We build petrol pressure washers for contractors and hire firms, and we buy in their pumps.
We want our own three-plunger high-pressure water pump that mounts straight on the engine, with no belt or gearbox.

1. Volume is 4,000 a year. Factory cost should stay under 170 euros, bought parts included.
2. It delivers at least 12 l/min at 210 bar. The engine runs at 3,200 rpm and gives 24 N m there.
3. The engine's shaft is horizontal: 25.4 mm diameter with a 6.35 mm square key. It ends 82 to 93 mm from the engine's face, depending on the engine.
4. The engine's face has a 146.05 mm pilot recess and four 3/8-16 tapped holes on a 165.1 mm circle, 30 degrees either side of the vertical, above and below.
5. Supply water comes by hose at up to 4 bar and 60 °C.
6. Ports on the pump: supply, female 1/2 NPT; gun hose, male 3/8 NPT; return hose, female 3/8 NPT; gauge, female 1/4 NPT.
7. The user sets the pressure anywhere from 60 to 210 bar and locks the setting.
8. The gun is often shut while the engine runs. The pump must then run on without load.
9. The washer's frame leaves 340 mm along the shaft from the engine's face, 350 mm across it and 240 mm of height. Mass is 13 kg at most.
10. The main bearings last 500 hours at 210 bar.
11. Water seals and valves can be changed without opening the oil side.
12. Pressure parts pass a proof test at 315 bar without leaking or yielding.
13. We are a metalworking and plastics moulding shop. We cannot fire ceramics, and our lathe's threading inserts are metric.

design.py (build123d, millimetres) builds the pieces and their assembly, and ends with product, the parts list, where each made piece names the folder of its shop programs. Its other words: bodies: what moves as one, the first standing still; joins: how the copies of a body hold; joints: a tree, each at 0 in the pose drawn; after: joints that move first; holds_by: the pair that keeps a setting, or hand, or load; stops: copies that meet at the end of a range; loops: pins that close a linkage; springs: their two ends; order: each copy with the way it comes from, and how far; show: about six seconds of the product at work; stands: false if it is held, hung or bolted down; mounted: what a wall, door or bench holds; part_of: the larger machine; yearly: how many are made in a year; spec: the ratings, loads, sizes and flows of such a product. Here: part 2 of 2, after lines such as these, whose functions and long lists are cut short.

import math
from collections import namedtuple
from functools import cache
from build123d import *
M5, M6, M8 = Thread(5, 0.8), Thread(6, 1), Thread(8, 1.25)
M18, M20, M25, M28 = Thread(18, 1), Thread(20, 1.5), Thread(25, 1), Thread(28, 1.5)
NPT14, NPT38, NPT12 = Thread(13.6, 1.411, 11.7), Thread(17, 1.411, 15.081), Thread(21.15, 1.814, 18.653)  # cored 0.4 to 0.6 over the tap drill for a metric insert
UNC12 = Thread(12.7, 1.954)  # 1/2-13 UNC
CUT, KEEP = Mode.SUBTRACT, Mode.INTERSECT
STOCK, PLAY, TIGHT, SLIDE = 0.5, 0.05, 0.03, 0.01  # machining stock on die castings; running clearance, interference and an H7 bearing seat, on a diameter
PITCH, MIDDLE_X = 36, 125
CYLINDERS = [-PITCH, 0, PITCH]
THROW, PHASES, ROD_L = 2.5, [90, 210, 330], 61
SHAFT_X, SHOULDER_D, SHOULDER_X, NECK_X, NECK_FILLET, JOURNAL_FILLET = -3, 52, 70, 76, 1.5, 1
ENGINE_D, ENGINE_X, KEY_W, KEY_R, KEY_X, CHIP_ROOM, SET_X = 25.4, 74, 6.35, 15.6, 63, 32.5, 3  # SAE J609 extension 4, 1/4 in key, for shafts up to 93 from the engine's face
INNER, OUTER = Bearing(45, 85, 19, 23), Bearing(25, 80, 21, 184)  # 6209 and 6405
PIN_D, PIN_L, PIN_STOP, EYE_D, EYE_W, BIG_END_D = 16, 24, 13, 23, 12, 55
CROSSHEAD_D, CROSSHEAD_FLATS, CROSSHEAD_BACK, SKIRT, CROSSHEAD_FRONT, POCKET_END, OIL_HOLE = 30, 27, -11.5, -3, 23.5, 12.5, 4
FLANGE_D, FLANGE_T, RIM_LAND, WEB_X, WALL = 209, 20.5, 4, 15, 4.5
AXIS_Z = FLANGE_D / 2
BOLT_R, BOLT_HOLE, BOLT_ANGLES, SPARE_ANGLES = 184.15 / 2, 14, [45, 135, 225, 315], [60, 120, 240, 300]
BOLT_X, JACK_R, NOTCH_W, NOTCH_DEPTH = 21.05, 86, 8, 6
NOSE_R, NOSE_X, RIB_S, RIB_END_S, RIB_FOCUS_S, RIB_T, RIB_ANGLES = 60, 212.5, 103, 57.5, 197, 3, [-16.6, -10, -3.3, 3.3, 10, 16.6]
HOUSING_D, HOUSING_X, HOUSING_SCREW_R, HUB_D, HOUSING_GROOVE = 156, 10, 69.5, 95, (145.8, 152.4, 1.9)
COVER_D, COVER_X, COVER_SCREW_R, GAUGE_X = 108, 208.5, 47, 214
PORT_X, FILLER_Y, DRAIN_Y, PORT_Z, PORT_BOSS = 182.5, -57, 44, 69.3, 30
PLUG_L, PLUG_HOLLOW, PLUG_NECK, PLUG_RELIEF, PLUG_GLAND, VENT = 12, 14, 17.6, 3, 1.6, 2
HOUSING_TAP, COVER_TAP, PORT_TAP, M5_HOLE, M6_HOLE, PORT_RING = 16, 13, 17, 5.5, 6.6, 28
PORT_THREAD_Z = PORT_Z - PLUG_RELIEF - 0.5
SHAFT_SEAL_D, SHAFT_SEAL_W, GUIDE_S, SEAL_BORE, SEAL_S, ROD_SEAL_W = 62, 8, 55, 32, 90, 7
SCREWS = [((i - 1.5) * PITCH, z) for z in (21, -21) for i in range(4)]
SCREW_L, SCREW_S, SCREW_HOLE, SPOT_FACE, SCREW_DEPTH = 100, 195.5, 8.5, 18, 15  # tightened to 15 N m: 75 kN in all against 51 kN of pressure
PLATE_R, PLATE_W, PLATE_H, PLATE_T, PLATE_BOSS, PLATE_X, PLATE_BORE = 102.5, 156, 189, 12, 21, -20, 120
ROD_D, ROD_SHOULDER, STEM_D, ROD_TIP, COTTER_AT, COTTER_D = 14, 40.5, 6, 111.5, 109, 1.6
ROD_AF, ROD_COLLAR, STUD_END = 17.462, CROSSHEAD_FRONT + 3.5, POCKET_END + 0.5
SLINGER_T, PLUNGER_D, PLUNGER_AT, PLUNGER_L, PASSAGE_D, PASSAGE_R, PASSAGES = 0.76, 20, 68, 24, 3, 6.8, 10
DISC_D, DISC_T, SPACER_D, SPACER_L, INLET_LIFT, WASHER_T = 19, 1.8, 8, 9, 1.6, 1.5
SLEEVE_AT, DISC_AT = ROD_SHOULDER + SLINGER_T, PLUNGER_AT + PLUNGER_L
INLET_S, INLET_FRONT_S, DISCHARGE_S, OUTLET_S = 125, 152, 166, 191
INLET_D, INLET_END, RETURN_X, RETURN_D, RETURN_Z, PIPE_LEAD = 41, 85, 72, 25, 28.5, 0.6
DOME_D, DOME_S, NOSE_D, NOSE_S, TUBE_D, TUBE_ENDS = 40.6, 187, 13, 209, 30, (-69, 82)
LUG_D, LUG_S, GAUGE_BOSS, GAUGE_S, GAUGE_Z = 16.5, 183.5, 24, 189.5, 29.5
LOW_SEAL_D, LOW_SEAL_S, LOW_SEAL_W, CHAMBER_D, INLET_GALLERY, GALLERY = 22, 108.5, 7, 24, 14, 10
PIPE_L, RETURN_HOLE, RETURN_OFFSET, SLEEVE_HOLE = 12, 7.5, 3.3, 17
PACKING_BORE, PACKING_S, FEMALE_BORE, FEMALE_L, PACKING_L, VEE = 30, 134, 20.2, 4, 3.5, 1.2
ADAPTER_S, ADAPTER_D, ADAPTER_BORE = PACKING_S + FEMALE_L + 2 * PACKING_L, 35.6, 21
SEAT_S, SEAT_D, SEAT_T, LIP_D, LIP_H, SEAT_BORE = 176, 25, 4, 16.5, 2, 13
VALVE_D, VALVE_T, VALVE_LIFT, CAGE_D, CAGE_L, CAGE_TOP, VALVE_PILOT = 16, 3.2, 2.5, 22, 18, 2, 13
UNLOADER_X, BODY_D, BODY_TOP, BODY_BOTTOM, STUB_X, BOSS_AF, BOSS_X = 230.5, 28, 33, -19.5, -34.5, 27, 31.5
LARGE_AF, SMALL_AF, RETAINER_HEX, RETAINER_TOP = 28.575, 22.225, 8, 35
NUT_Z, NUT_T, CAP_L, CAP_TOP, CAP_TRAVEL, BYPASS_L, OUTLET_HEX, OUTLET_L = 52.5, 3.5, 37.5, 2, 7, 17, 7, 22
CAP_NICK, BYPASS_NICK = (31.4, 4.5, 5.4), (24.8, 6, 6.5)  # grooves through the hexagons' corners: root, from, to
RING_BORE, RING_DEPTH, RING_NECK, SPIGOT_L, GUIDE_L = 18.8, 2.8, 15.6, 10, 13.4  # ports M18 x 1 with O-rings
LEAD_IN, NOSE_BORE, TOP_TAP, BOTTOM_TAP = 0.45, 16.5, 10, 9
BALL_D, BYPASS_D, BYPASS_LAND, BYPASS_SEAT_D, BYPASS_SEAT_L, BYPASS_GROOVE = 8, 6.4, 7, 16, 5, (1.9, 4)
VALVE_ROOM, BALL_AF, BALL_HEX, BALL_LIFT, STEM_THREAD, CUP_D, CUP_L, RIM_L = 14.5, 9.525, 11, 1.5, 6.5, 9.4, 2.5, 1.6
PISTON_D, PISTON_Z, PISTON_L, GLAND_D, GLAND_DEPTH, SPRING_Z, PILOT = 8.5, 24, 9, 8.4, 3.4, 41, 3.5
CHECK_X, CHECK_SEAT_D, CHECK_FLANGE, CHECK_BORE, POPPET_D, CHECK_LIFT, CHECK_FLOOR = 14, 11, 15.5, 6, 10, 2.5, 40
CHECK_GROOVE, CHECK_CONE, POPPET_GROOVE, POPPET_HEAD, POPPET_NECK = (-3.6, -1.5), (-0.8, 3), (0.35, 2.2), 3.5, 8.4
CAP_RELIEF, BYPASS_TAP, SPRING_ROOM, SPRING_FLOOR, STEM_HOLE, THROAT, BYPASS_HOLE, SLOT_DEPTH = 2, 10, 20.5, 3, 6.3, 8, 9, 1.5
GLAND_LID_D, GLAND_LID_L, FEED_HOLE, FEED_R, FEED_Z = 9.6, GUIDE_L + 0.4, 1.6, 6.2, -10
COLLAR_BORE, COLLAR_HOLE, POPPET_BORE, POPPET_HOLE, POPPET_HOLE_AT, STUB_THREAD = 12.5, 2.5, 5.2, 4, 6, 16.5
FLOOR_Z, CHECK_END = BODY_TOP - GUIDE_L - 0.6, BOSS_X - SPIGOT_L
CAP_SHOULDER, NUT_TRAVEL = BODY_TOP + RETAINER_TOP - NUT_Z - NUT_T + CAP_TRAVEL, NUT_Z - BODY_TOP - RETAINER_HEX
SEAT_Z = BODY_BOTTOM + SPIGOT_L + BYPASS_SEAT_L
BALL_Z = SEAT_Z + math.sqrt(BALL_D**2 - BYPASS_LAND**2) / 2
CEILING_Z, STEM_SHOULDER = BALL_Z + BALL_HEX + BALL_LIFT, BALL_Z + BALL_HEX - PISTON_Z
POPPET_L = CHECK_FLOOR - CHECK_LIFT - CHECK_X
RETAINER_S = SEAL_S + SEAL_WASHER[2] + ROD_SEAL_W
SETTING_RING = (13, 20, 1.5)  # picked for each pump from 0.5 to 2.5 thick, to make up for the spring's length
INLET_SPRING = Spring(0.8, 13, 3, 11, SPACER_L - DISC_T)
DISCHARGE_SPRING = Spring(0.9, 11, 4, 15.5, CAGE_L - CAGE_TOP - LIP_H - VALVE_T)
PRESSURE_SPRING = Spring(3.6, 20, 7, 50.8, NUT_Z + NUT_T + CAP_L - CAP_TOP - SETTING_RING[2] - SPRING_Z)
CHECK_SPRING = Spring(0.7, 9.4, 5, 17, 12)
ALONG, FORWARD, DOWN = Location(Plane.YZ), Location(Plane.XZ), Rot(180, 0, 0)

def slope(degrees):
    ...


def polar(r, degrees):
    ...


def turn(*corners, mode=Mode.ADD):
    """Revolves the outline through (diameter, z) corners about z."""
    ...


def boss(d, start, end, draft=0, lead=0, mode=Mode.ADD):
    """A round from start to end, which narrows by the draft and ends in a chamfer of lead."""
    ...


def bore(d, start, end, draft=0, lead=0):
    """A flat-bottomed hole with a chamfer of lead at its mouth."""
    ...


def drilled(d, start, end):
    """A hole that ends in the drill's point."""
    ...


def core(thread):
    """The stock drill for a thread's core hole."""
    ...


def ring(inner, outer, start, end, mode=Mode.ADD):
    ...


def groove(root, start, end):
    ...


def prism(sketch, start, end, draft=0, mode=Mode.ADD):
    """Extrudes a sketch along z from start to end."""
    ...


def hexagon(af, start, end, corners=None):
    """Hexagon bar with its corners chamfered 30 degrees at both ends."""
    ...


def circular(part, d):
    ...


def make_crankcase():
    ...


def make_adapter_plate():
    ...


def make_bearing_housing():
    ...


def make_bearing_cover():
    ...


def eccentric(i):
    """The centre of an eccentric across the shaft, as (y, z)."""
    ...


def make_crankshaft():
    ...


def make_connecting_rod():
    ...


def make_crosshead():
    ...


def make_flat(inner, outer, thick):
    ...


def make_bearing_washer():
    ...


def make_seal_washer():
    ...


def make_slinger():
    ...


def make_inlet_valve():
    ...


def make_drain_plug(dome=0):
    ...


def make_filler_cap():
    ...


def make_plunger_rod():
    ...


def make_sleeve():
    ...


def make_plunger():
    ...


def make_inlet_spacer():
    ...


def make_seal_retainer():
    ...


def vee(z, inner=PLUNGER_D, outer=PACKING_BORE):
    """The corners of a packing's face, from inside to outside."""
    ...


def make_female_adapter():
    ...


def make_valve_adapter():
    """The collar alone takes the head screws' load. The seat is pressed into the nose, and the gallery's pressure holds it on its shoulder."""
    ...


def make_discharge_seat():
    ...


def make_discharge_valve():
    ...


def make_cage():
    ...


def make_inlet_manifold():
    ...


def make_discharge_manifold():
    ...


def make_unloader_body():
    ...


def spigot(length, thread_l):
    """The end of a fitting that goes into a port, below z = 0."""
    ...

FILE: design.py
def make_piston_retainer():
    with BuildPart() as part:
        spigot(GUIDE_L, TOP_TAP - 1)
        boss(GLAND_LID_D, -GUIDE_L, -GLAND_LID_L)  # shuts the stem's O-ring in the body's gland
        hexagon(LARGE_AF, 0, RETAINER_HEX, 31.8)
        boss(M25.d, RETAINER_HEX, RETAINER_TOP, lead=0.7)
        groove(23.4, RETAINER_HEX, RETAINER_HEX + 1.6)
        bore(SPRING_ROOM, RETAINER_TOP, SPRING_FLOOR)
        bore(PISTON_D, SPRING_FLOOR, PISTON_Z - BODY_TOP - 2, lead=0.5)
        bore(STEM_HOLE, 0, -GLAND_LID_L)
        with Locations((0, FEED_R)):  # two drillings lead line pressure round that O-ring and under the piston
            drilled(FEED_HOLE, -GUIDE_L, FEED_Z)
        with Locations(Pos(0, 0, FEED_Z) * FORWARD):
            bore(FEED_HOLE, -NOSE_BORE, 0)
    return part.part


def make_lock_nut():
    with BuildPart() as part:
        hexagon(LARGE_AF, 0, NUT_T, 32)
        bore(M25.d, 0, NUT_T)
    return part.part


def make_adjusting_cap():
    with BuildPart() as part:
        hexagon(LARGE_AF, 0, CAP_L)
        groove(*CAP_NICK)
        bore(M25.d, 0, CAP_SHOULDER)  # the shoulder ends the setting at 225 bar, with the setting ring picked to suit the spring
        bore(M25.d + 0.4, CAP_SHOULDER - CAP_RELIEF, CAP_SHOULDER)
        bore(SPRING_ROOM + 0.5, 0, CAP_L - CAP_TOP)
        bore(VENT, 0, CAP_L)
    return part.part


def make_setting_ring():
    return make_flat(*SETTING_RING)


def make_spring_retainer():
    with BuildPart() as part:
        boss(PRESSURE_SPRING.outer - 0.5, 0, -3, lead=0.5)
        boss(PRESSURE_SPRING.outer - 2 * PRESSURE_SPRING.wire - 0.5, 0, 6, lead=1)
        boss(PISTON_D - 0.5, 0, PISTON_Z + PISTON_L - SPRING_Z, lead=1)
    return part.part


def make_piston_stem():
    with BuildPart() as part:
        boss(PISTON_D - PLAY, 0, PISTON_L, lead=0.4)
        groove(PISTON_D - 2.4, 2, 2 + GLAND_DEPTH)
        boss(STEM_D, 0, STEM_SHOULDER, lead=0.3)
        boss(M5.d, STEM_SHOULDER, STEM_SHOULDER - STEM_THREAD, lead=0.5)
        groove(3.9, STEM_SHOULDER - 1.3, STEM_SHOULDER)
        with Locations((0, 0, PISTON_L)):
            Box(1.2, PISTON_D + 1, 2 * SLOT_DEPTH, mode=CUT)  # screwdriver slot
    return part.part


def ball_cup():
    """The ball valve above the ball's equator: the ball bears in a 90 degree cone."""
    apex = BALL_D / math.sqrt(2)
    with BuildPart() as part:
        hexagon(BALL_AF, CUP_L, BALL_HEX)
        boss(CUP_D, 0, CUP_L + 0.5)
        turn((0, 0), (BALL_D, 0), (BALL_D, apex - BALL_D / 2), (0, apex), mode=CUT)
        bore(M5.d, BALL_HEX, 0)
    return part.part


def make_ball_valve():
    """Its rim is rolled over the ball, which the stem pulls off its seat against 850 N."""
    with BuildPart() as part:
        boss(CUP_D, 0, -RIM_L, 10)
        Sphere(BALL_D / 2, mode=CUT)
        add(ball_cup())
    return part.part


def make_bypass_seat():
    with BuildPart() as part:
        boss(BYPASS_SEAT_D - PLAY, 0, BYPASS_SEAT_L, lead=0.3)
        groove(BYPASS_SEAT_D - 2.4, *BYPASS_GROOVE)
        bore(BYPASS_D, 0, BYPASS_SEAT_L)
        with Locations((0, 0, BYPASS_SEAT_L + BALL_Z - SEAT_Z)):
            Sphere(BALL_D / 2, mode=CUT)  # the land, lapped to the ball
    return part.part


def make_bypass_fitting():
    with BuildPart() as part:
        spigot(SPIGOT_L, BOTTOM_TAP - 1)
        hexagon(SMALL_AF, 0, BYPASS_L)
        groove(*BYPASS_NICK)
        bore(NPT38.d, BYPASS_L, BYPASS_L - BYPASS_TAP, lead=PIPE_LEAD)
        bore(core(NPT38), BYPASS_L, BYPASS_L - BYPASS_TAP - 3.5)
        bore(BYPASS_HOLE, BYPASS_L, -SPIGOT_L)
    return part.part


def make_outlet_fitting():
    with BuildPart() as part:
        spigot(SPIGOT_L, SPIGOT_L - 1)
        hexagon(SMALL_AF, 0, OUTLET_HEX)
        boss(NPT38.d, OUTLET_HEX, OUTLET_L, lead=1)
        groove(15, OUTLET_HEX, OUTLET_HEX + 2)
        bore(POPPET_D, -SPIGOT_L, CHECK_FLOOR - BOSS_X)
        bore(CHECK_BORE, -SPIGOT_L, OUTLET_L)
        bore(13.5, OUTLET_L, OUTLET_L - 6.5, 30)
    return part.part


def check_cone(z):
    """The diameter of the check seat's 60 degree cone."""
    return CHECK_BORE + 2 * (z - CHECK_CONE[0]) * slope(30)


def make_check_seat():
    start, end = CHECK_CONE
    with BuildPart() as part:
        boss(CHECK_FLANGE, 0, 2)
        boss(COLLAR_BORE - 0.1, 2, end, lead=0.2)  # centres the collar
        boss(CHECK_SEAT_D - PLAY, 0, -4.8, lead=0.3)
        groove(CHECK_SEAT_D - 2.4, *CHECK_GROOVE)
        bore(CHECK_BORE, end, -4.8)
        bore(check_cone(end), end, start, 30)
    return part.part


def make_collar():
    length = CHECK_END - CHECK_X - 2
    with BuildPart() as part:
        ring(COLLAR_BORE, CHECK_FLANGE, 0, length)
        with Locations(Pos(0, 0, length / 2) * FORWARD):
            bore(COLLAR_HOLE, -CHECK_FLANGE, CHECK_FLANGE)
    return part.part


def make_check_valve():
    """The O-ring in its nose seals in the seat's cone, and the head behind the ring stops there."""
    guide, (lip, head), full = CHECK_FLOOR - CHECK_SPRING.fitted - CHECK_X, POPPET_GROOVE, POPPET_D - 0.1
    with BuildPart() as part:
        turn((0, lip - 0.8), (6.2, lip - 0.8), (7, lip - 0.15), (7, lip), (CHECK_BORE, lip), (CHECK_BORE, head), (check_cone(head), head),
             (full, head + (full - check_cone(head)) / 2 / slope(30)), (full, POPPET_HEAD), (0, POPPET_HEAD))
        boss(POPPET_NECK, POPPET_HEAD, guide)
        boss(full, guide, guide - 5.5)
        boss(7.6, guide, POPPET_L, lead=0.3)
        drilled(POPPET_BORE, POPPET_L, POPPET_HOLE_AT)
        with Locations(Pos(0, 0, POPPET_HOLE_AT) * FORWARD):
            bore(POPPET_HOLE, -POPPET_D, POPPET_D)
    return part.part


def make_spring(spring):
    return make_flat(spring.outer - 2 * spring.wire, spring.outer, spring.fitted)


# ---------------------------------------------------------------- bought parts
def o_ring(inner, cord):
    return Solid.make_torus((inner + cord) / 2, cord / 2)


def bearing_rings(b):
    race = b.bore + 0.3 * (b.d - b.bore)
    with BuildPart() as inner:
        ring(b.bore, race, 0, b.w)
        groove(race - 4, 5, b.w - 5)
        chamfer(circular(inner, b.bore), JOURNAL_FILLET)
    with BuildPart() as outer:
        ring(b.d - 0.3 * (b.d - b.bore), b.d, 0, b.w)
        ring(race + 0.2, b.d - 1, 0.5, b.w - 0.5)
        ring(race - 3.9, b.d - 1, 5.05, b.w - 5.05)
    return inner.part, outer.part


def lip_seal(shaft, outer, width):
    with BuildPart() as part:
        turn((shaft + 1, 0), (outer, 0), (outer, width), (outer - 2.5, width), (outer - 2.5, 1.5), (shaft + 3, 1.5), (shaft + 3, width - 1), (shaft + 1, width - 1), (shaft - 0.5, width - 2.5))
    return part.part


def v_packing():
    with BuildPart() as part:
        turn(*vee(0), *vee(PACKING_L, PLUNGER_D - 0.6, PACKING_BORE + 0.6)[::-1])
    return part.part

def socket(af, top, depth):
    with BuildSketch() as key:
        RegularPolygon(af / 2, 6, major_radius=False)
    prism(key.sketch, top, top - depth, mode=CUT)

def socket_screw():
    with BuildPart() as part:
        boss(13, 0, 8, lead=0.7)
        boss(M8.d, 0, -SCREW_L, lead=0.6)
        socket(6, 8, 4.4)
        bore(7.4, 8, 7, 45)
    return part.part


def hexagon_screw(thread, length, af, head):
    with BuildPart() as part:
        hexagon(af, 0, head)
        boss(thread.d, 0, -length, lead=0.6)
    return part.part


def cover_screw():
    with BuildPart() as part:
        boss(11, 0, 1.4)
        with Locations((0, 0, 1.4)):
            add(hexagon_screw(M6, 16, 10, 4))
        with BuildSketch(Plane.XY.offset(5.4)):
            Rectangle(6.4, 1.4)
            Rectangle(1.4, 6.4)
        extrude(amount=-2.5, taper=8, mode=CUT)
    return part.part


def split_ring(inner, outer, thick, gap=0.2):
    with BuildPart() as part:
        ring(inner, outer, 0, thick)
        Box(outer, gap, 3 * thick, align=(Align.MIN, Align.CENTER, Align.CENTER), mode=CUT)
    return part.part


def set_screw():
    with BuildPart() as part:
        boss(M6.d, 0, -6, lead=0.6)
        socket(3, 0, 2.3)
    return part.part


def roller():
    with BuildPart() as part:
        Cylinder(PIN_D / 2, PIN_L)
        chamfer(part.edges().filter_by(GeomType.CIRCLE), 0.5)
    return part.part


def slotted_nut():
    with BuildPart() as part:
        hexagon(10, 0, 7.5)
        bore(M6.d, 0, 7.5)
        with Locations([Pos(0, 0, 7.5) * Rot(0, 0, a) for a in (0, 60, 120)]):
            Box(2, 14, 5, mode=CUT)
    return part.part


def cotter_pin():
    with BuildPart() as part:
        boss(1.5, -6.4, 5.6)
        with Locations((0, 0, 6.8)):
            Torus(1.2, 0.6, rotation=(90, 0, 0))
        with Locations((0, 0, -6)):
            Box(5, 1.4, 0.8)
    return part.part


def pipe_plug():
    with BuildPart() as part:
        boss(NPT38.d, 0, -10, lead=0.8)
        socket(8, 0, 6)
    return part.part


def gauge_body():
    with BuildPart() as part:
        turn((20, -8), (M28.d, -8), (M28.d, 0), (36, 0), (35.5, 4.5), (33.5, 6.5), (20, 6.5))
        with PolarLocations(17.5, 4):
            with Locations((0, 0, 6.5)):
                Box(7, 4.5, 5, mode=CUT)
    return part.part


def gauge_window():
    with BuildPart() as part:
        boss(20, 0, 11)
        fillet(part.edges().sort_by(Axis.Z)[-1], 2)
        bore(16, 0, 9)
        boss(5, 11, 11.3)
    return part.part


# ---------------------------------------------------------------- places
def pin_station(i):
    y, z = eccentric(i)
    return math.sqrt(ROD_L**2 - z**2) - y


def on_shaft(x, y=0, z=0):
    return Pos(x, y, AXIS_Z + z) * ALONG


def in_head(s, x=0, z=0):
    return Pos(MIDDLE_X + x, -s, AXIS_Z + z) * FORWARD


def fixed(s):
    return [in_head(s, x) for x in CYLINDERS]


def moving(ahead):
    return [in_head(pin_station(i) + ahead, x) for i, x in enumerate(CYLINDERS)]


def upright(z):
    return Pos(UNLOADER_X, -OUTLET_S, AXIS_Z + z)


def sideways(x):
    return upright(0) * Pos(x, 0, 0) * ALONG


def round_shaft(x, r, angles):
    return [on_shaft(x, *polar(r, a)) for a in angles]


def rod_place(i):
    y, z = eccentric(i)
    return on_shaft(MIDDLE_X + CYLINDERS[i], y, z) * Rot(0, 0, math.degrees(math.asin(z / ROD_L)))


FILLER, DRAIN = Pos(PORT_X, FILLER_Y, AXIS_Z + PORT_Z), Pos(PORT_X, DRAIN_Y, AXIS_Z - PORT_Z) * DOWN
INLET, HEAD = Pos(MIDDLE_X, -INLET_S, AXIS_Z), Pos(MIDDLE_X, -OUTLET_S, AXIS_Z)
VALVE_S = SEAT_S + SEAT_T + LIP_H
RINGS_S, BACKUPS_S = (INLET_FRONT_S - 4.1, DISCHARGE_S + 4.8), (INLET_FRONT_S - 2.7, DISCHARGE_S + 2)
PORT_RINGS = [upright(BODY_TOP - RING_DEPTH / 2), upright(BODY_BOTTOM + RING_DEPTH / 2), sideways(BOSS_X - RING_DEPTH / 2)]

if __name__ == "__main__":
    inner_bearing, outer_bearing = bearing_rings(INNER), bearing_rings(OUTER)
    rod, crosshead, plunger_rod, plunger = make_connecting_rod(), make_crosshead(), make_plunger_rod(), make_plunger()
    head_screw, small_backup = socket_screw(), split_ring(STEM_D + 0.1, GLAND_D, 1.2)
    assembly = Compound(children=[
        Pos(0, 0, AXIS_Z) * make_crankcase(),  # Crankcase-1
        on_shaft(PLATE_X) * make_adapter_plate(),  # Adapter plate-1
        *[p * make_flat(13, 24, 2.5) for p in round_shaft(BOLT_X, BOLT_R, BOLT_ANGLES)],  # Flange washer
        *[p * split_ring(13, 22, 3.2, 1.2) for p in round_shaft(BOLT_X + 2.5, BOLT_R, BOLT_ANGLES)],  # Lock washer
        *[p * Rot(0, 0, 30) * hexagon_screw(UNC12, 44.45, 19.05, 8) for p in round_shaft(BOLT_X + 5.7, BOLT_R, BOLT_ANGLES)],  # Flange bolt
        on_shaft(0) * Rot(0, 0, 90) * make_crankshaft(),  # Crankshaft-1
        *[Pos(SET_X, 0, AXIS_Z) * Rot(a, 0, 0) * Pos(0, 0, KEY_R + 6) * set_screw() for a in (0, 90)],  # Set screw
        on_shaft(INNER.x) * inner_bearing[0],  # Large bearing inner ring-1
        on_shaft(INNER.x) * inner_bearing[1],  # Large bearing outer ring-1
        on_shaft(OUTER.x) * outer_bearing[0],  # Small bearing inner ring-1
        on_shaft(OUTER.x) * outer_bearing[1],  # Small bearing outer ring-1
        on_shaft(WEB_X) * make_bearing_housing(),  # Bearing housing-1
        on_shaft(INNER.x - 1) * make_bearing_washer(),  # Bearing washer-1
        on_shaft(HOUSING_X + 1) * lip_seal(INNER.bore, SHAFT_SEAL_D, SHAFT_SEAL_W),  # Shaft seal-1
        on_shaft(WEB_X - HOUSING_GROOVE[2] / 2) * o_ring(147, 2.5),  # Housing O-ring-1
        *[p * DOWN * make_flat(5.2, 9, 1) for p in round_shaft(HOUSING_X, HOUSING_SCREW_R, BOLT_ANGLES)],  # Sealing washer
        *[p * DOWN * hexagon_screw(M5, 20, 8, 3.5) for p in round_shaft(HOUSING_X - 1, HOUSING_SCREW_R, BOLT_ANGLES)],  # Housing screw
        on_shaft(COVER_X) * make_bearing_cover(),  # Bearing cover-1
        on_shaft(COVER_X - 1.75) * o_ring(79.5, 2.5),  # Cover O-ring-1
        *[p * cover_screw() for p in round_shaft(NOSE_X, COVER_SCREW_R, range(0, 360, 90))],  # Cover screw
        on_shaft(GAUGE_X - 0.1) * make_flat(M28.d, 36, 1.2),  # Gauge gasket-1
        on_shaft(GAUGE_X + 1) * Rot(0, 0, 17) * gauge_body(),  # Oil gauge-1
        on_shaft(GAUGE_X + 1) * gauge_window(),  # Gauge window-1
        FILLER * Rot(0, 0, 20) * make_filler_cap(),  # Filler cap-1
        DRAIN * Rot(0, 0, 10) * make_drain_plug(),  # Drain plug-1
        *[p * Pos(0, 0, -PLUG_GLAND / 2) * o_ring(24, 2) for p in (FILLER, DRAIN)],  # Plug O-ring
        *[rod_place(i) * rod for i in range(3)],  # Connecting rod
        *[p * crosshead for p in moving(0)],  # Crosshead
        *[p * ALONG * roller() for p in moving(0)],  # Crosshead pin
        *[p * plunger_rod for p in moving(0)],  # Plunger rod
        *[p * make_seal_washer() for p in fixed(SEAL_S)],  # Seal washer
        *[p * DOWN * lip_seal(ROD_D, SEAL_BORE, ROD_SEAL_W) for p in fixed(RETAINER_S)],  # Rod seal
        *[p * make_slinger() for p in moving(ROD_SHOULDER)],  # Slinger
        *[p * small_backup for p in moving(SLEEVE_AT)],  # Sleeve backup ring
        *[p * o_ring(STEM_D, 1.5) for p in moving(SLEEVE_AT + 2.3)],  # Sleeve O-ring
        *[p * make_sleeve() for p in moving(SLEEVE_AT)],  # Sleeve
        *[p * make_seal_retainer() for p in fixed(RETAINER_S)],  # Seal retainer
        *[p * lip_seal(ROD_D, LOW_SEAL_D, LOW_SEAL_W) for p in fixed(LOW_SEAL_S)],  # Low-pressure seal
        INLET * make_inlet_manifold(),  # Inlet manifold-1
        *[p * plunger for p in moving(PLUNGER_AT)],  # Plunger
        *[p * make_female_adapter() for p in fixed(PACKING_S)],  # Female adapter
        *[p * v_packing() for p in fixed(ADAPTER_S - 2 * PACKING_L) + fixed(ADAPTER_S - PACKING_L)],  # V-packing
        *[p * make_inlet_valve() for p in moving(DISC_AT)],  # Inlet valve
        *[p * make_inlet_spacer() for p in moving(DISC_AT)],  # Inlet spacer
        *[p * make_spring(INLET_SPRING) for p in moving(DISC_AT + DISC_T)],  # Inlet spring
        *[p * make_flat(6.4, 14, WASHER_T) for p in moving(DISC_AT + SPACER_L)],  # Conical washer
        *[p * Rot(0, 0, 90) * slotted_nut() for p in moving(DISC_AT + SPACER_L + WASHER_T)],  # Slotted nut
        *[p * ALONG * cotter_pin() for p in moving(COTTER_AT)],  # Cotter pin
        *[p * make_valve_adapter() for p in fixed(ADAPTER_S)],  # Valve adapter
        *[p * o_ring(26.5, 2) for s in RINGS_S for p in fixed(s)],  # Adapter O-ring
        *[p * split_ring(PACKING_BORE - 3.1, PACKING_BORE, 1.4) for s in BACKUPS_S for p in fixed(s)],  # Adapter backup ring
        *[p * make_discharge_seat() for p in fixed(SEAT_S)],  # Discharge seat
        *[p * make_discharge_valve() for p in fixed(VALVE_S)],  # Discharge valve
        *[p * make_spring(DISCHARGE_SPRING) for p in fixed(VALVE_S + VALVE_T)],  # Discharge spring
        *[p * make_cage() for p in fixed(SEAT_S + SEAT_T)],  # Cage
        HEAD * make_discharge_manifold(),  # Discharge manifold-1
        *[in_head(SCREW_S, x, z) * head_screw for x, z in SCREWS],  # Head screw
        HEAD * ALONG * Pos(0, 0, TUBE_ENDS[0]) * DOWN * pipe_plug(),  # Pipe plug-1
        INLET * Pos(RETURN_X, 0, -RETURN_Z) * DOWN * pipe_plug(),  # Pipe plug-2
        upright(0) * make_unloader_body(),  # Unloader body-1
        *[p * o_ring(15.5, 2) for p in PORT_RINGS],  # Port O-ring
        upright(BODY_TOP) * Rot(0, 0, 46) * make_piston_retainer(),  # Piston retainer-1
        upright(NUT_Z) * Rot(0, 0, 40) * make_lock_nut(),  # Lock nut-1
        upright(NUT_Z + NUT_T) * Rot(0, 0, 13) * make_adjusting_cap(),  # Adjusting cap-1
        upright(SPRING_Z) * make_spring(PRESSURE_SPRING),  # Pressure spring-1
        upright(SPRING_Z + PRESSURE_SPRING.fitted) * make_setting_ring(),  # Setting ring-1
        upright(SPRING_Z) * make_spring_retainer(),  # Spring retainer-1
        upright(PISTON_Z) * make_piston_stem(),  # Piston stem-1
        *[upright(z) * o_ring(STEM_D, 1.5) for z in (PISTON_Z + 3.1, FLOOR_Z - 1.1)],  # Stem O-ring
        *[upright(z) * small_backup for z in (PISTON_Z + 4.2, FLOOR_Z - GLAND_DEPTH)],  # Stem backup ring
        upright(BALL_Z) * make_ball_valve(),  # Ball valve-1
        upright(BALL_Z) * Sphere(BALL_D / 2),  # Ball-1
        upright(SEAT_Z - BYPASS_SEAT_L) * make_bypass_seat(),  # Bypass seat-1
        upright(SEAT_Z - BYPASS_SEAT_L + sum(BYPASS_GROOVE) / 2) * o_ring(13.5, 1.5),  # Bypass O-ring-1
        upright(BODY_BOTTOM) * Rot(0, 0, 52) * DOWN * make_bypass_fitting(),  # Bypass fitting-1
        sideways(CHECK_X) * make_check_seat(),  # Check seat-1
        sideways(CHECK_X + sum(CHECK_GROOVE) / 2) * o_ring(8.5, 1.5),  # Check O-ring-1
        sideways(CHECK_X + 2) * make_collar(),  # Collar-1
        sideways(CHECK_X) * make_check_valve(),  # Check valve-1
        sideways(CHECK_X + POPPET_GROOVE[1] - 0.75) * o_ring(CHECK_BORE, 1.5),  # Poppet O-ring-1
        sideways(CHECK_FLOOR - CHECK_SPRING.fitted) * make_spring(CHECK_SPRING),  # Check spring-1
        sideways(BOSS_X) * Rot(0, 0, 30) * make_outlet_fitting(),  # Outlet fitting-1
    ])


BRASS, STAINLESS, A380, PAINT = "brass C360", "stainless steel 304", "aluminium A380", "#8b8e92 paint"
TOWARD_ENGINE, TOWARD_COVER, AHEAD, BEHIND, UP, BELOW = [-1, 0, 0], [1, 0, 0], [0, -1, 0], [0, 1, 0], [0, 0, 1], [0, 0, -1]
THREE = (1, 2, 3)


def made(name, material, finish, *threads, **more):
    return {name: {"folder": name.lower().replace(" ", "_"), "material": material, "finish": finish, **({"threads": list(threads)} if threads else {}), **more}}


def bought(name, what, material, finish, *threads, **more):
    return {name: {"bought": what, "material": material, "finish": finish, **({"threads": list(threads)} if threads else {}), **more}}


def rubber(name, what):
    return bought(name, what, "rubber NBR", "black rubber")


def thread(size, start, end, male=True, on=Location()):
    return {"male": male, "d": size.d, "pitch": size.pitch, "from": at(on, start), "to": at(on, end)}


def at(place, z=0):
    return [round(v, 3) for v in (place * Pos(0, 0, z)).position]


def copies(name, count=3, first=1):
    return [f"{name}-{n}" for n in range(first, first + count)]


def each(n, *names):
    return [f"{name}-{n}" for name in names]


def put(what, way=None, travel=0, **more):
    return {"put": [what] if isinstance(what, str) else what, **({"from": way, "travel": travel} if way else {}), **more}


def threaded_on(i):
    """A connecting rod's way off the crankshaft: along to each neck, across to the next eccentric, and over it."""
    path = [[PITCH / 2, 0, 0]]
    for k in range(i, 2):
        path += [[0, *(b - a for a, b in zip(eccentric(k), eccentric(k + 1)))], [PITCH, 0, 0]]
    return path + [[PITCH, 0, 0]]


def valve(name, on, place, axis, lift):
    return {"name": name, "type": "slide", "on": on, "moves": name, "at": at(place), "axis": axis, "range": [0, lift], "holds_by": "load"}


def lifts(crank=None):
    """The valves at a crank angle: a plunger delivers on its way forward and fills on its way back. At rest all are shut."""
    state = {}
    for n, phase in zip(THREE, PHASES):
        forward = 0 if crank is None else math.sin(math.radians(phase - crank))
        state |= {f"inlet valve {n}": INLET_LIFT * (forward < 0), f"discharge valve {n}": VALVE_LIFT * (forward > 0)}
    return state


BAR, PLUNGER_N = 241, 7600
INLET_MOUTH, GAUGE_MOUTH = at(INLET * ALONG, INLET_END - 2), at(in_head(GAUGE_S, 0, GAUGE_Z - 2))
OUTLET_MOUTH, BYPASS_MOUTH = at(sideways(BOSS_X + OUTLET_L - 2)), at(upright(BODY_BOTTOM - BYPASS_L + 2))
PLUG_THREAD = thread(M20, -PLUG_RELIEF, -PLUG_L)
PLUNGER_TRAIN = ["Crosshead", "Crosshead pin", "Plunger rod", "Slinger", "Sleeve backup ring", "Sleeve O-ring", "Sleeve", "Plunger",
                 "Inlet spacer", "Inlet spring", "Conical washer", "Slotted nut", "Cotter pin"]

product = {
    "name": "Triplex plunger pump, direct drive",
    "yearly": 4000,
    "part_of": "pressure washer",
    "stands": False,
    "mounted": ["Adapter plate-1"],
    "pieces": {
        **made("Crankcase", A380, PAINT, *[thread(M20, PORT_THREAD_Z, PORT_Z - PORT_TAP, False, p) for p in (Pos(PORT_X, FILLER_Y), Pos(PORT_X, DRAIN_Y) * DOWN)]),
        **made("Adapter plate", A380, "aluminium"),
        **made("Bearing housing", A380, "aluminium"),
        **made("Bearing cover", A380, PAINT),
        **made("Bearing washer", "steel DC01", "zinc steel"),
        **made("Crankshaft", "alloy steel 42CrMo4", "steel"),  # the forging is quenched and tempered before it is turned
        **made("Connecting rod", "zinc", "zinc"),  # rods and crossheads are of the bearing alloy ZA-27
        **made("Crosshead", "zinc", "zinc", thread(M8, CROSSHEAD_FRONT, POCKET_END, False)),
        **made("Plunger rod", STAINLESS, "stainless steel", thread(M8, CROSSHEAD_FRONT - 2, STUD_END)),
        **made("Seal washer", "steel DC01", "zinc steel"),
        **made("Slinger", STAINLESS, "stainless steel"),
        **made("Filler cap", "PA6-GF30", "#55575a plastic", PLUG_THREAD),
        **made("Drain plug", "PA6-GF30", "black plastic", PLUG_THREAD),
        **made("Sleeve", "stainless steel 316", "stainless steel"),
        **made("Plunger", "stainless steel 316", "chrome"),
        **made("Seal retainer", "PPS-GF40", "black plastic"),
        **made("Inlet manifold", "brass CW617N", "brass"),
        **made("Female adapter", BRASS, "brass"),
        **made("Inlet valve", STAINLESS, "stainless steel"),
        **made("Inlet spacer", STAINLESS, "stainless steel"),
        **made("Inlet spring", STAINLESS, "stainless steel"),
        **made("Valve adapter", BRASS, "brass"),
        **made("Discharge seat", STAINLESS, "stainless steel"),
        **made("Discharge valve", STAINLESS, "stainless steel"),
        **made("Discharge spring", STAINLESS, "stainless steel"),
        **made("Cage", "PPS-GF40", "black plastic"),
        **made("Discharge manifold", "brass CW617N", "brass", thread(NPT38, TUBE_ENDS[1], TUBE_ENDS[1] - PIPE_L, False, ALONG)),

        **made("Unloader body", "brass CW617N", "brass", thread(NPT38, STUB_X, STUB_X + STUB_THREAD, True, ALONG),
               thread(M18, BODY_TOP - RING_DEPTH, BODY_TOP - TOP_TAP, False), thread(M18, BODY_BOTTOM + RING_DEPTH, BODY_BOTTOM + BOTTOM_TAP, False),
               thread(M18, BOSS_X - RING_DEPTH, CHECK_END - 1, False, ALONG)),

        **made("Piston retainer", BRASS, "brass", thread(M18, -RING_DEPTH, 1 - TOP_TAP), thread(M25, RETAINER_HEX + 1.6, RETAINER_TOP)),
        **made("Lock nut", BRASS, "brass", thread(M25, 0, NUT_T, False)),
        **made("Adjusting cap", BRASS, "brass", thread(M25, 0, CAP_SHOULDER - CAP_RELIEF, False)),
        **made("Pressure spring", "spring steel", "zinc steel"),
        **made("Setting ring", "steel DC01", "zinc steel"),
        **made("Spring retainer", "free-cutting steel 11SMnPb30", "zinc steel"),
        **made("Piston stem", STAINLESS, "stainless steel", thread(M5, STEM_SHOULDER - 1.3, STEM_SHOULDER - STEM_THREAD)),
        **made("Ball valve", STAINLESS, "stainless steel", thread(M5, BALL_HEX, BALL_D / 2 - 0.5, False), set=True),
        **made("Bypass seat", STAINLESS, "stainless steel"),
        **made("Bypass fitting", BRASS, "brass", thread(M18, -RING_DEPTH, 1 - BOTTOM_TAP)),
        **made("Check seat", STAINLESS, "stainless steel"),
        **made("Collar", BRASS, "brass"),
        **made("Check valve", BRASS, "brass"),
        **made("Check spring", STAINLESS, "stainless steel"),
        **made("Outlet fitting", BRASS, "brass", thread(M18, -RING_DEPTH, 1 - SPIGOT_L)),
        **bought("Flange bolt", "hexagon bolt 1/2-13 UNC x 1 3/4 in", "steel", "zinc steel", thread(UNC12, -12, -44.45)),
        **bought("Flange washer", "plain washer ISO 7089, 13 x 24 x 2.5", "steel", "zinc steel"),
        **bought("Lock washer", "split lock washer 1/2 in", "steel", "zinc steel"),
        **bought("Cover screw", "hexagon screw M6 x 16 with cross recess and captive washer", "steel", "chrome", thread(M6, 0, -14.6)),
        "Housing screw": {"bought": "ISO4017 M5x20"},
        "Set screw": {"bought": "ISO4026 M6x6"},  # they bear on the engine's key and shaft, which belong to the engine
        "Head screw": {"bought": "ISO4762 M8x100", "finish": "chrome"},
        **bought("Crosshead pin", "hardened cylindrical roller DIN 5402 16 x 24", "bearing steel 100Cr6", "steel"),
        **bought("Ball", "hardened stainless ball 8, grade 25", "stainless steel 420", "stainless steel"),
        **{k: v for size, name in (("Large", "6209"), ("Small", "6405")) for side in ("inner", "outer")
           for k, v in bought(f"{size} bearing {side} ring", f"ball bearing {name}", "bearing steel 100Cr6", "steel").items()},
        **bought("Sealing washer", "bonded sealing washer M5", "steel", "zinc steel"),
        **rubber("Shaft seal", "radial shaft seal 45 x 62 x 8"),
        **rubber("Rod seal", "lip seal 14 x 32 x 7"),
        **rubber("Low-pressure seal", "lip seal 14 x 22 x 7 with garter spring"),
        **rubber("V-packing", "V-packing 20 x 30, fabric-reinforced"),
        **rubber("Gauge gasket", "flat gasket 28 x 36 x 1.2"),
        **rubber("Housing O-ring", "ORING 147x2.5"),
        **rubber("Cover O-ring", "O-ring 79 x 2.5"),  # drawn stretched on the cover's spigot
        **rubber("Plug O-ring", "ORING 24x2"),
        **rubber("Sleeve O-ring", "ORING 6x1.5"),
        **rubber("Adapter O-ring", "ORING 26.5x2"),
        **rubber("Port O-ring", "ORING 15.5x2"),
        **rubber("Stem O-ring", "ORING 6x1.5"),
        **rubber("Bypass O-ring", "ORING 13.5x1.5"),
        **rubber("Check O-ring", "ORING 8.5x1.5"),
        **rubber("Poppet O-ring", "ORING 6x1.5"),
        **bought("Sleeve backup ring", "split backup ring 6 x 8.4", "PTFE", "white plastic"),
        **bought("Stem backup ring", "split backup ring 6 x 8.4", "PTFE", "white plastic", flexible=True),
        **bought("Adapter backup ring", "split backup ring 27 x 30", "PTFE", "white plastic", flexible=True),
        **bought("Oil gauge", "bubble oil gauge M28 x 1.5", "PA6", "black plastic", thread(M28, 0, -8)),
        **bought("Gauge window", "bubble oil gauge M28 x 1.5", "PA6", "clear"),
        **bought("Conical washer", "conical washer DIN 6796 M6", STAINLESS, "stainless steel"),
        **bought("Slotted nut", "slotted nut DIN 935 M6", STAINLESS, "stainless steel", thread(M6, 0, 5, False)),
        **bought("Cotter pin", "cotter pin ISO 1234 1.6 x 12", STAINLESS, "stainless steel"),
        **bought("Pipe plug", "flush socket plug 3/8 NPT", BRASS, "brass", thread(NPT38, 0, -10)),
    },
    "bodies": {
        "frame": ["Crankcase-1"],
        "crank": ["Crankshaft-1", *copies("Set screw", 2), "Large bearing inner ring-1", "Small bearing inner ring-1"],
        **{f"rod {n}": each(n, "Connecting rod") for n in THREE},
        **{f"plunger {n}": each(n, *PLUNGER_TRAIN) for n in THREE},
        **{f"inlet valve {n}": each(n, "Inlet valve") for n in THREE},
        **{f"discharge valve {n}": each(n, "Discharge valve") for n in THREE},
        "bypass valve": each(1, "Piston stem", "Stem O-ring", "Stem backup ring", "Ball valve", "Ball", "Spring retainer"),
        "check valve": each(1, "Check valve", "Poppet O-ring"),
        "lock nut": ["Lock nut-1"],
        "cap": ["Adjusting cap-1", "Setting ring-1"],
    },
    # The bearings' outer rings slide in, and housing and cover hold them with 0.24 of end float.
    "joins": [
        *[[f"{size} bearing inner ring-1", "Crankshaft-1", "press"] for size in ("Large", "Small")],
        ["Shaft seal-1", "Bearing housing-1", "press"],
        *[[*each(n, "Crosshead pin", "Crosshead"), "press"] for n in THREE],
        ["Ball valve-1", "Ball-1", "stake"],
        *[[*each(n, "Discharge seat", "Valve adapter"), "press"] for n in THREE],
        *[[*each(n, "Cage", "Discharge seat"), "press"] for n in THREE],  # only holds the valve together for fitting; in use the bore's floor traps the cage
        *[[f"Rod seal-{n}", "Crankcase-1", "press"] for n in THREE],
        *[[f"Low-pressure seal-{n}", "Inlet manifold-1", "press"] for n in THREE],
    ],
    "joints": [
        {"name": "crank", "type": "hinge", "on": "frame", "moves": "crank", "at": at(on_shaft(MIDDLE_X)), "axis": TOWARD_COVER},
        *[{"name": f"rod {n}", "type": "hinge", "on": "crank", "moves": f"rod {n}", "at": at(rod_place(n - 1)), "axis": TOWARD_COVER} for n in THREE],
        *[{"name": f"plunger {n}", "type": "slide", "on": "frame", "moves": f"plunger {n}", "at": at(p), "axis": AHEAD} for n, p in zip(THREE, moving(0))],
        *[valve(f"inlet valve {n}", f"plunger {n}", p, AHEAD, INLET_LIFT) for n, p in zip(THREE, moving(DISC_AT))],
        *[valve(f"discharge valve {n}", "frame", p, AHEAD, VALVE_LIFT) for n, p in zip(THREE, fixed(VALVE_S))],
        valve("bypass valve", "frame", upright(PISTON_Z), UP, BALL_LIFT),
        valve("check valve", "frame", sideways(CHECK_X), TOWARD_COVER, CHECK_LIFT),
        # Cap and lock nut also unscrew upward and come off for service; their ranges start at the lowest setting
        {"name": "lock nut", "type": "screw", "on": "frame", "moves": "lock nut", "at": at(upright(NUT_Z)), "axis": BELOW, "pitch": M25.pitch, "range": [0, 360 * NUT_TRAVEL],
         "holds_by": ["Lock nut-1", "Adjusting cap-1"]},
        {"name": "cap", "type": "screw", "on": "frame", "moves": "cap", "at": at(upright(NUT_Z + NUT_T)), "axis": BELOW, "pitch": M25.pitch, "range": [0, 360 * CAP_TRAVEL],
         "after": {"lock nut": 360 * (CAP_TRAVEL + 1)}, "holds_by": ["Lock nut-1", "Adjusting cap-1"]},
    ],
    "loops": [{"between": [f"rod {n}", f"plunger {n}"], "at": at(p), "axis": TOWARD_COVER} for n, p in zip(THREE, moving(0))],
    "stops": [
        *[{"joint": f"inlet valve {n}", "at": lift, "between": each(n, "Inlet valve", stop)} for n in THREE for lift, stop in ((0, "Plunger"), (INLET_LIFT, "Inlet spacer"))],
        *[{"joint": f"discharge valve {n}", "at": lift, "between": each(n, "Discharge valve", stop)} for n in THREE for lift, stop in ((0, "Discharge seat"), (VALVE_LIFT, "Cage"))],
        {"joint": "bypass valve", "at": 0, "between": ["Ball-1", "Bypass seat-1"]},
        {"joint": "bypass valve", "at": BALL_LIFT, "between": ["Ball valve-1", "Unloader body-1"]},
        {"joint": "check valve", "at": 0, "between": ["Check valve-1", "Check seat-1"]},
        {"joint": "check valve", "at": CHECK_LIFT, "between": ["Check valve-1", "Outlet fitting-1"]},
        {"joint": "lock nut", "at": 360 * NUT_TRAVEL, "between": ["Lock nut-1", "Piston retainer-1"]},
        {"joint": "cap", "at": 360 * CAP_TRAVEL, "between": ["Adjusting cap-1", "Piston retainer-1"]},
    ],
    "springs": [
        *[{"copy": f"Inlet spring-{n}", "from": [f"inlet valve {n}", at(p)], "to": [f"plunger {n}", at(p, INLET_SPRING.fitted)]} for n, p in zip(THREE, moving(DISC_AT + DISC_T))],
        *[{"copy": f"Discharge spring-{n}", "from": [f"discharge valve {n}", at(p)], "to": ["frame", at(p, DISCHARGE_SPRING.fitted)]} for n, p in zip(THREE, fixed(VALVE_S + VALVE_T))],
        {"copy": "Pressure spring-1", "from": ["bypass valve", at(upright(SPRING_Z))], "to": ["cap", at(upright(SPRING_Z), PRESSURE_SPRING.fitted)]},
        {"copy": "Check spring-1", "from": ["check valve", at(sideways(CHECK_FLOOR), -CHECK_SPRING.fitted)], "to": ["frame", at(sideways(CHECK_FLOOR))]},
    ],
    "order": [
        put("Crankcase-1"),
        # Each pin is pressed in on the bench, with the crosshead's far flat on the anvil.
        *[{"group": f"crosshead {n}", "steps": [
            put(f"Crosshead-{n}"), put(f"Connecting rod-{n}", BEHIND, 30), put(f"Crosshead pin-{n}", TOWARD_COVER, 30)]} for n in THREE],
        {"group": "crank gear", "steps": [put("Crankshaft-1"), *[put(f"@crosshead {n}", path=threaded_on(n - 1)) for n in THREE]]},
        put("@crank gear", path=[[0, 27, 0], [-220, 0, 0]]),
        # Each bearing is pressed on by its inner ring, with the shaft backed up at its other end.
        put(each(1, "Large bearing inner ring", "Large bearing outer ring"), TOWARD_ENGINE, 50),
        {"group": "housing", "steps": [
            put("Bearing housing-1"), put("Shaft seal-1", TOWARD_ENGINE, 15), put("Bearing washer-1", TOWARD_COVER, 25), put("Housing O-ring-1", TOWARD_COVER, 30)]},
        put("@housing", TOWARD_ENGINE, 55),
        put(copies("Sealing washer", 4), TOWARD_ENGINE, 20), put(copies("Housing screw", 4), TOWARD_ENGINE, 35),
        put(each(1, "Small bearing inner ring", "Small bearing outer ring"), TOWARD_COVER, 35),
        put("Set screw-1", UP, 100), put("Set screw-2", AHEAD, 100),
        {"group": "cover", "steps": [put("Bearing cover-1"), put("Cover O-ring-1", TOWARD_ENGINE, 15)]},
        put("@cover", TOWARD_COVER, 15), put(copies("Cover screw", 4), TOWARD_COVER, 20),
        put("Gauge gasket-1", TOWARD_COVER, 10), put(["Oil gauge-1", "Gauge window-1"], TOWARD_COVER, 15),
        put("Plug O-ring-1", UP, 10), put("Filler cap-1", UP, 20), put("Plug O-ring-2", BELOW, 10), put("Drain plug-1", BELOW, 20),
        *[put(copies(name), AHEAD, 110) for name in ("Plunger rod", "Seal washer", "Rod seal", "Slinger", "Sleeve backup ring", "Sleeve O-ring", "Sleeve", "Seal retainer")],
        {"group": "inlet", "steps": [put("Inlet manifold-1"), put(copies("Low-pressure seal"), BEHIND, 15), put("Pipe plug-2", BELOW, 15)]},
        put("@inlet", AHEAD, 80),
        *[put(group, AHEAD, 60) for group in (copies("Plunger"), copies("Female adapter"), copies("V-packing"), copies("V-packing", first=4))],
        *[put(copies(name), AHEAD, 30) for name in ("Inlet valve", "Inlet spacer", "Inlet spring", "Conical washer", "Slotted nut")],
        put(copies("Cotter pin"), in_place="opened"),
        *[{"group": f"adapter {n}", "steps": [
            put(f"Valve adapter-{n}"), put(f"Discharge seat-{n}", AHEAD, 10),
            *[put(f"Adapter {ring_name}-{n + k}", way, 20) for k, way in ((0, BEHIND), (3, AHEAD)) for ring_name in ("backup ring", "O-ring")],
            *[put(c, AHEAD, 25) for c in each(n, "Discharge valve", "Discharge spring", "Cage")]]} for n in THREE],
        {"group": "head", "steps": [
            put("Discharge manifold-1"), put("Pipe plug-1", TOWARD_ENGINE, 15), *[put(f"@adapter {n}", BEHIND, 40) for n in THREE]]},
        put("@head", AHEAD, 40), put(copies("Head screw", 8), AHEAD, 120),
        {"group": "piston", "steps": [put("Piston stem-1"), put("Stem backup ring-1", UP, 10), put("Stem O-ring-1", BELOW, 25)]},
        *[{"group": name.lower(), "steps": [put(f"{name}-1"), put(fitted, way, 15)]} for name, fitted, way in (
            ("Ball valve", "Ball-1", BELOW), ("Bypass seat", "Bypass O-ring-1", UP), ("Check seat", "Check O-ring-1", TOWARD_ENGINE), ("Check valve", "Poppet O-ring-1", TOWARD_ENGINE),
            ("Piston retainer", "Port O-ring-1", BELOW), ("Bypass fitting", "Port O-ring-2", UP), ("Outlet fitting", "Port O-ring-3", TOWARD_ENGINE))],
        {"group": "unloader", "steps": [
            put("Unloader body-1"),
            *[put(c, UP, 70) for c in ("Stem backup ring-2", "Stem O-ring-2", "@piston retainer", "@piston")],
            *[put(c, BELOW, 40) for c in ("@ball valve", "@bypass seat", "@bypass fitting")],
            *[put(c, TOWARD_COVER, 40) for c in ("@check seat", "Collar-1", "@check valve", "Check spring-1", "@outlet fitting")]]},
        put("@unloader", TOWARD_COVER, 30),
        *[put(c, UP, 50) for c in each(1, "Spring retainer", "Pressure spring", "Setting ring", "Lock nut", "Adjusting cap")],
        put("Adapter plate-1", TOWARD_ENGINE, 20),
        *[put(copies(name, 2, first), path=[[out, 0, 0], [0, 0, rise]]) for name, out in (("Flange washer", 5), ("Lock washer", 5), ("Flange bolt", 48)) for first, rise in ((1, 60), (3, -60))],
    ],
    "show": [
        {"move": {"lock nut": 2340}, "seconds": 0.8},
        {"move": {"cap": 2340}, "seconds": 0.8},
        *[{"move": {"crank": angle, **lifts(angle), "check valve": CHECK_LIFT * (angle <= 1080), "bypass valve": BALL_LIFT * (angle > 1080)}, "seconds": 0.18, "steady": True}
          for angle in range(60, 1441, 60)],
        {"move": lifts(), "seconds": 0.2},
    ],
    "spec": {
        "size": [None, 313, FLANGE_D],
        "grams": 11700,
        "mates": [["Adapter plate-1", "PCD 165.1"], ["Inlet manifold-1", "NPT 1/2"], ["Discharge manifold-1", "NPT 1/4"], ["Outlet fitting-1", "NPT 3/8"], ["Bypass fitting-1", "NPT 3/8"]],
        "work": [{"drive": "crank", "by": "motor", "out": "plunger 1", "travel": 2 * THROW, "newtons": PLUNGER_N, "rated": 24000}],  # an 8 kW engine at 3,200 rpm
        "loads": [{"joint": "crank", "newton_metres": 19}, {"on": "Plunger-1", "newtons": PLUNGER_N, "way": BEHIND},
                  *[{"in": c, "bar": BAR} for c in each(1, "Valve adapter", "Discharge manifold", "Unloader body", "Outlet fitting")]],
        "flows": [
            {"of": "water", "bar": BAR, "in": INLET_MOUTH, "out": OUTLET_MOUTH, "shut": {**lifts(), "check valve": 0},
             "open": {**{f"inlet valve {n}": INLET_LIFT for n in THREE}, **{f"discharge valve {n}": VALVE_LIFT for n in THREE}, "check valve": CHECK_LIFT}},
            {"of": "water", "bar": BAR, "in": GAUGE_MOUTH, "out": BYPASS_MOUTH, "open": {"bypass valve": BALL_LIFT}, "shut": {"bypass valve": 0}}],
    },
}
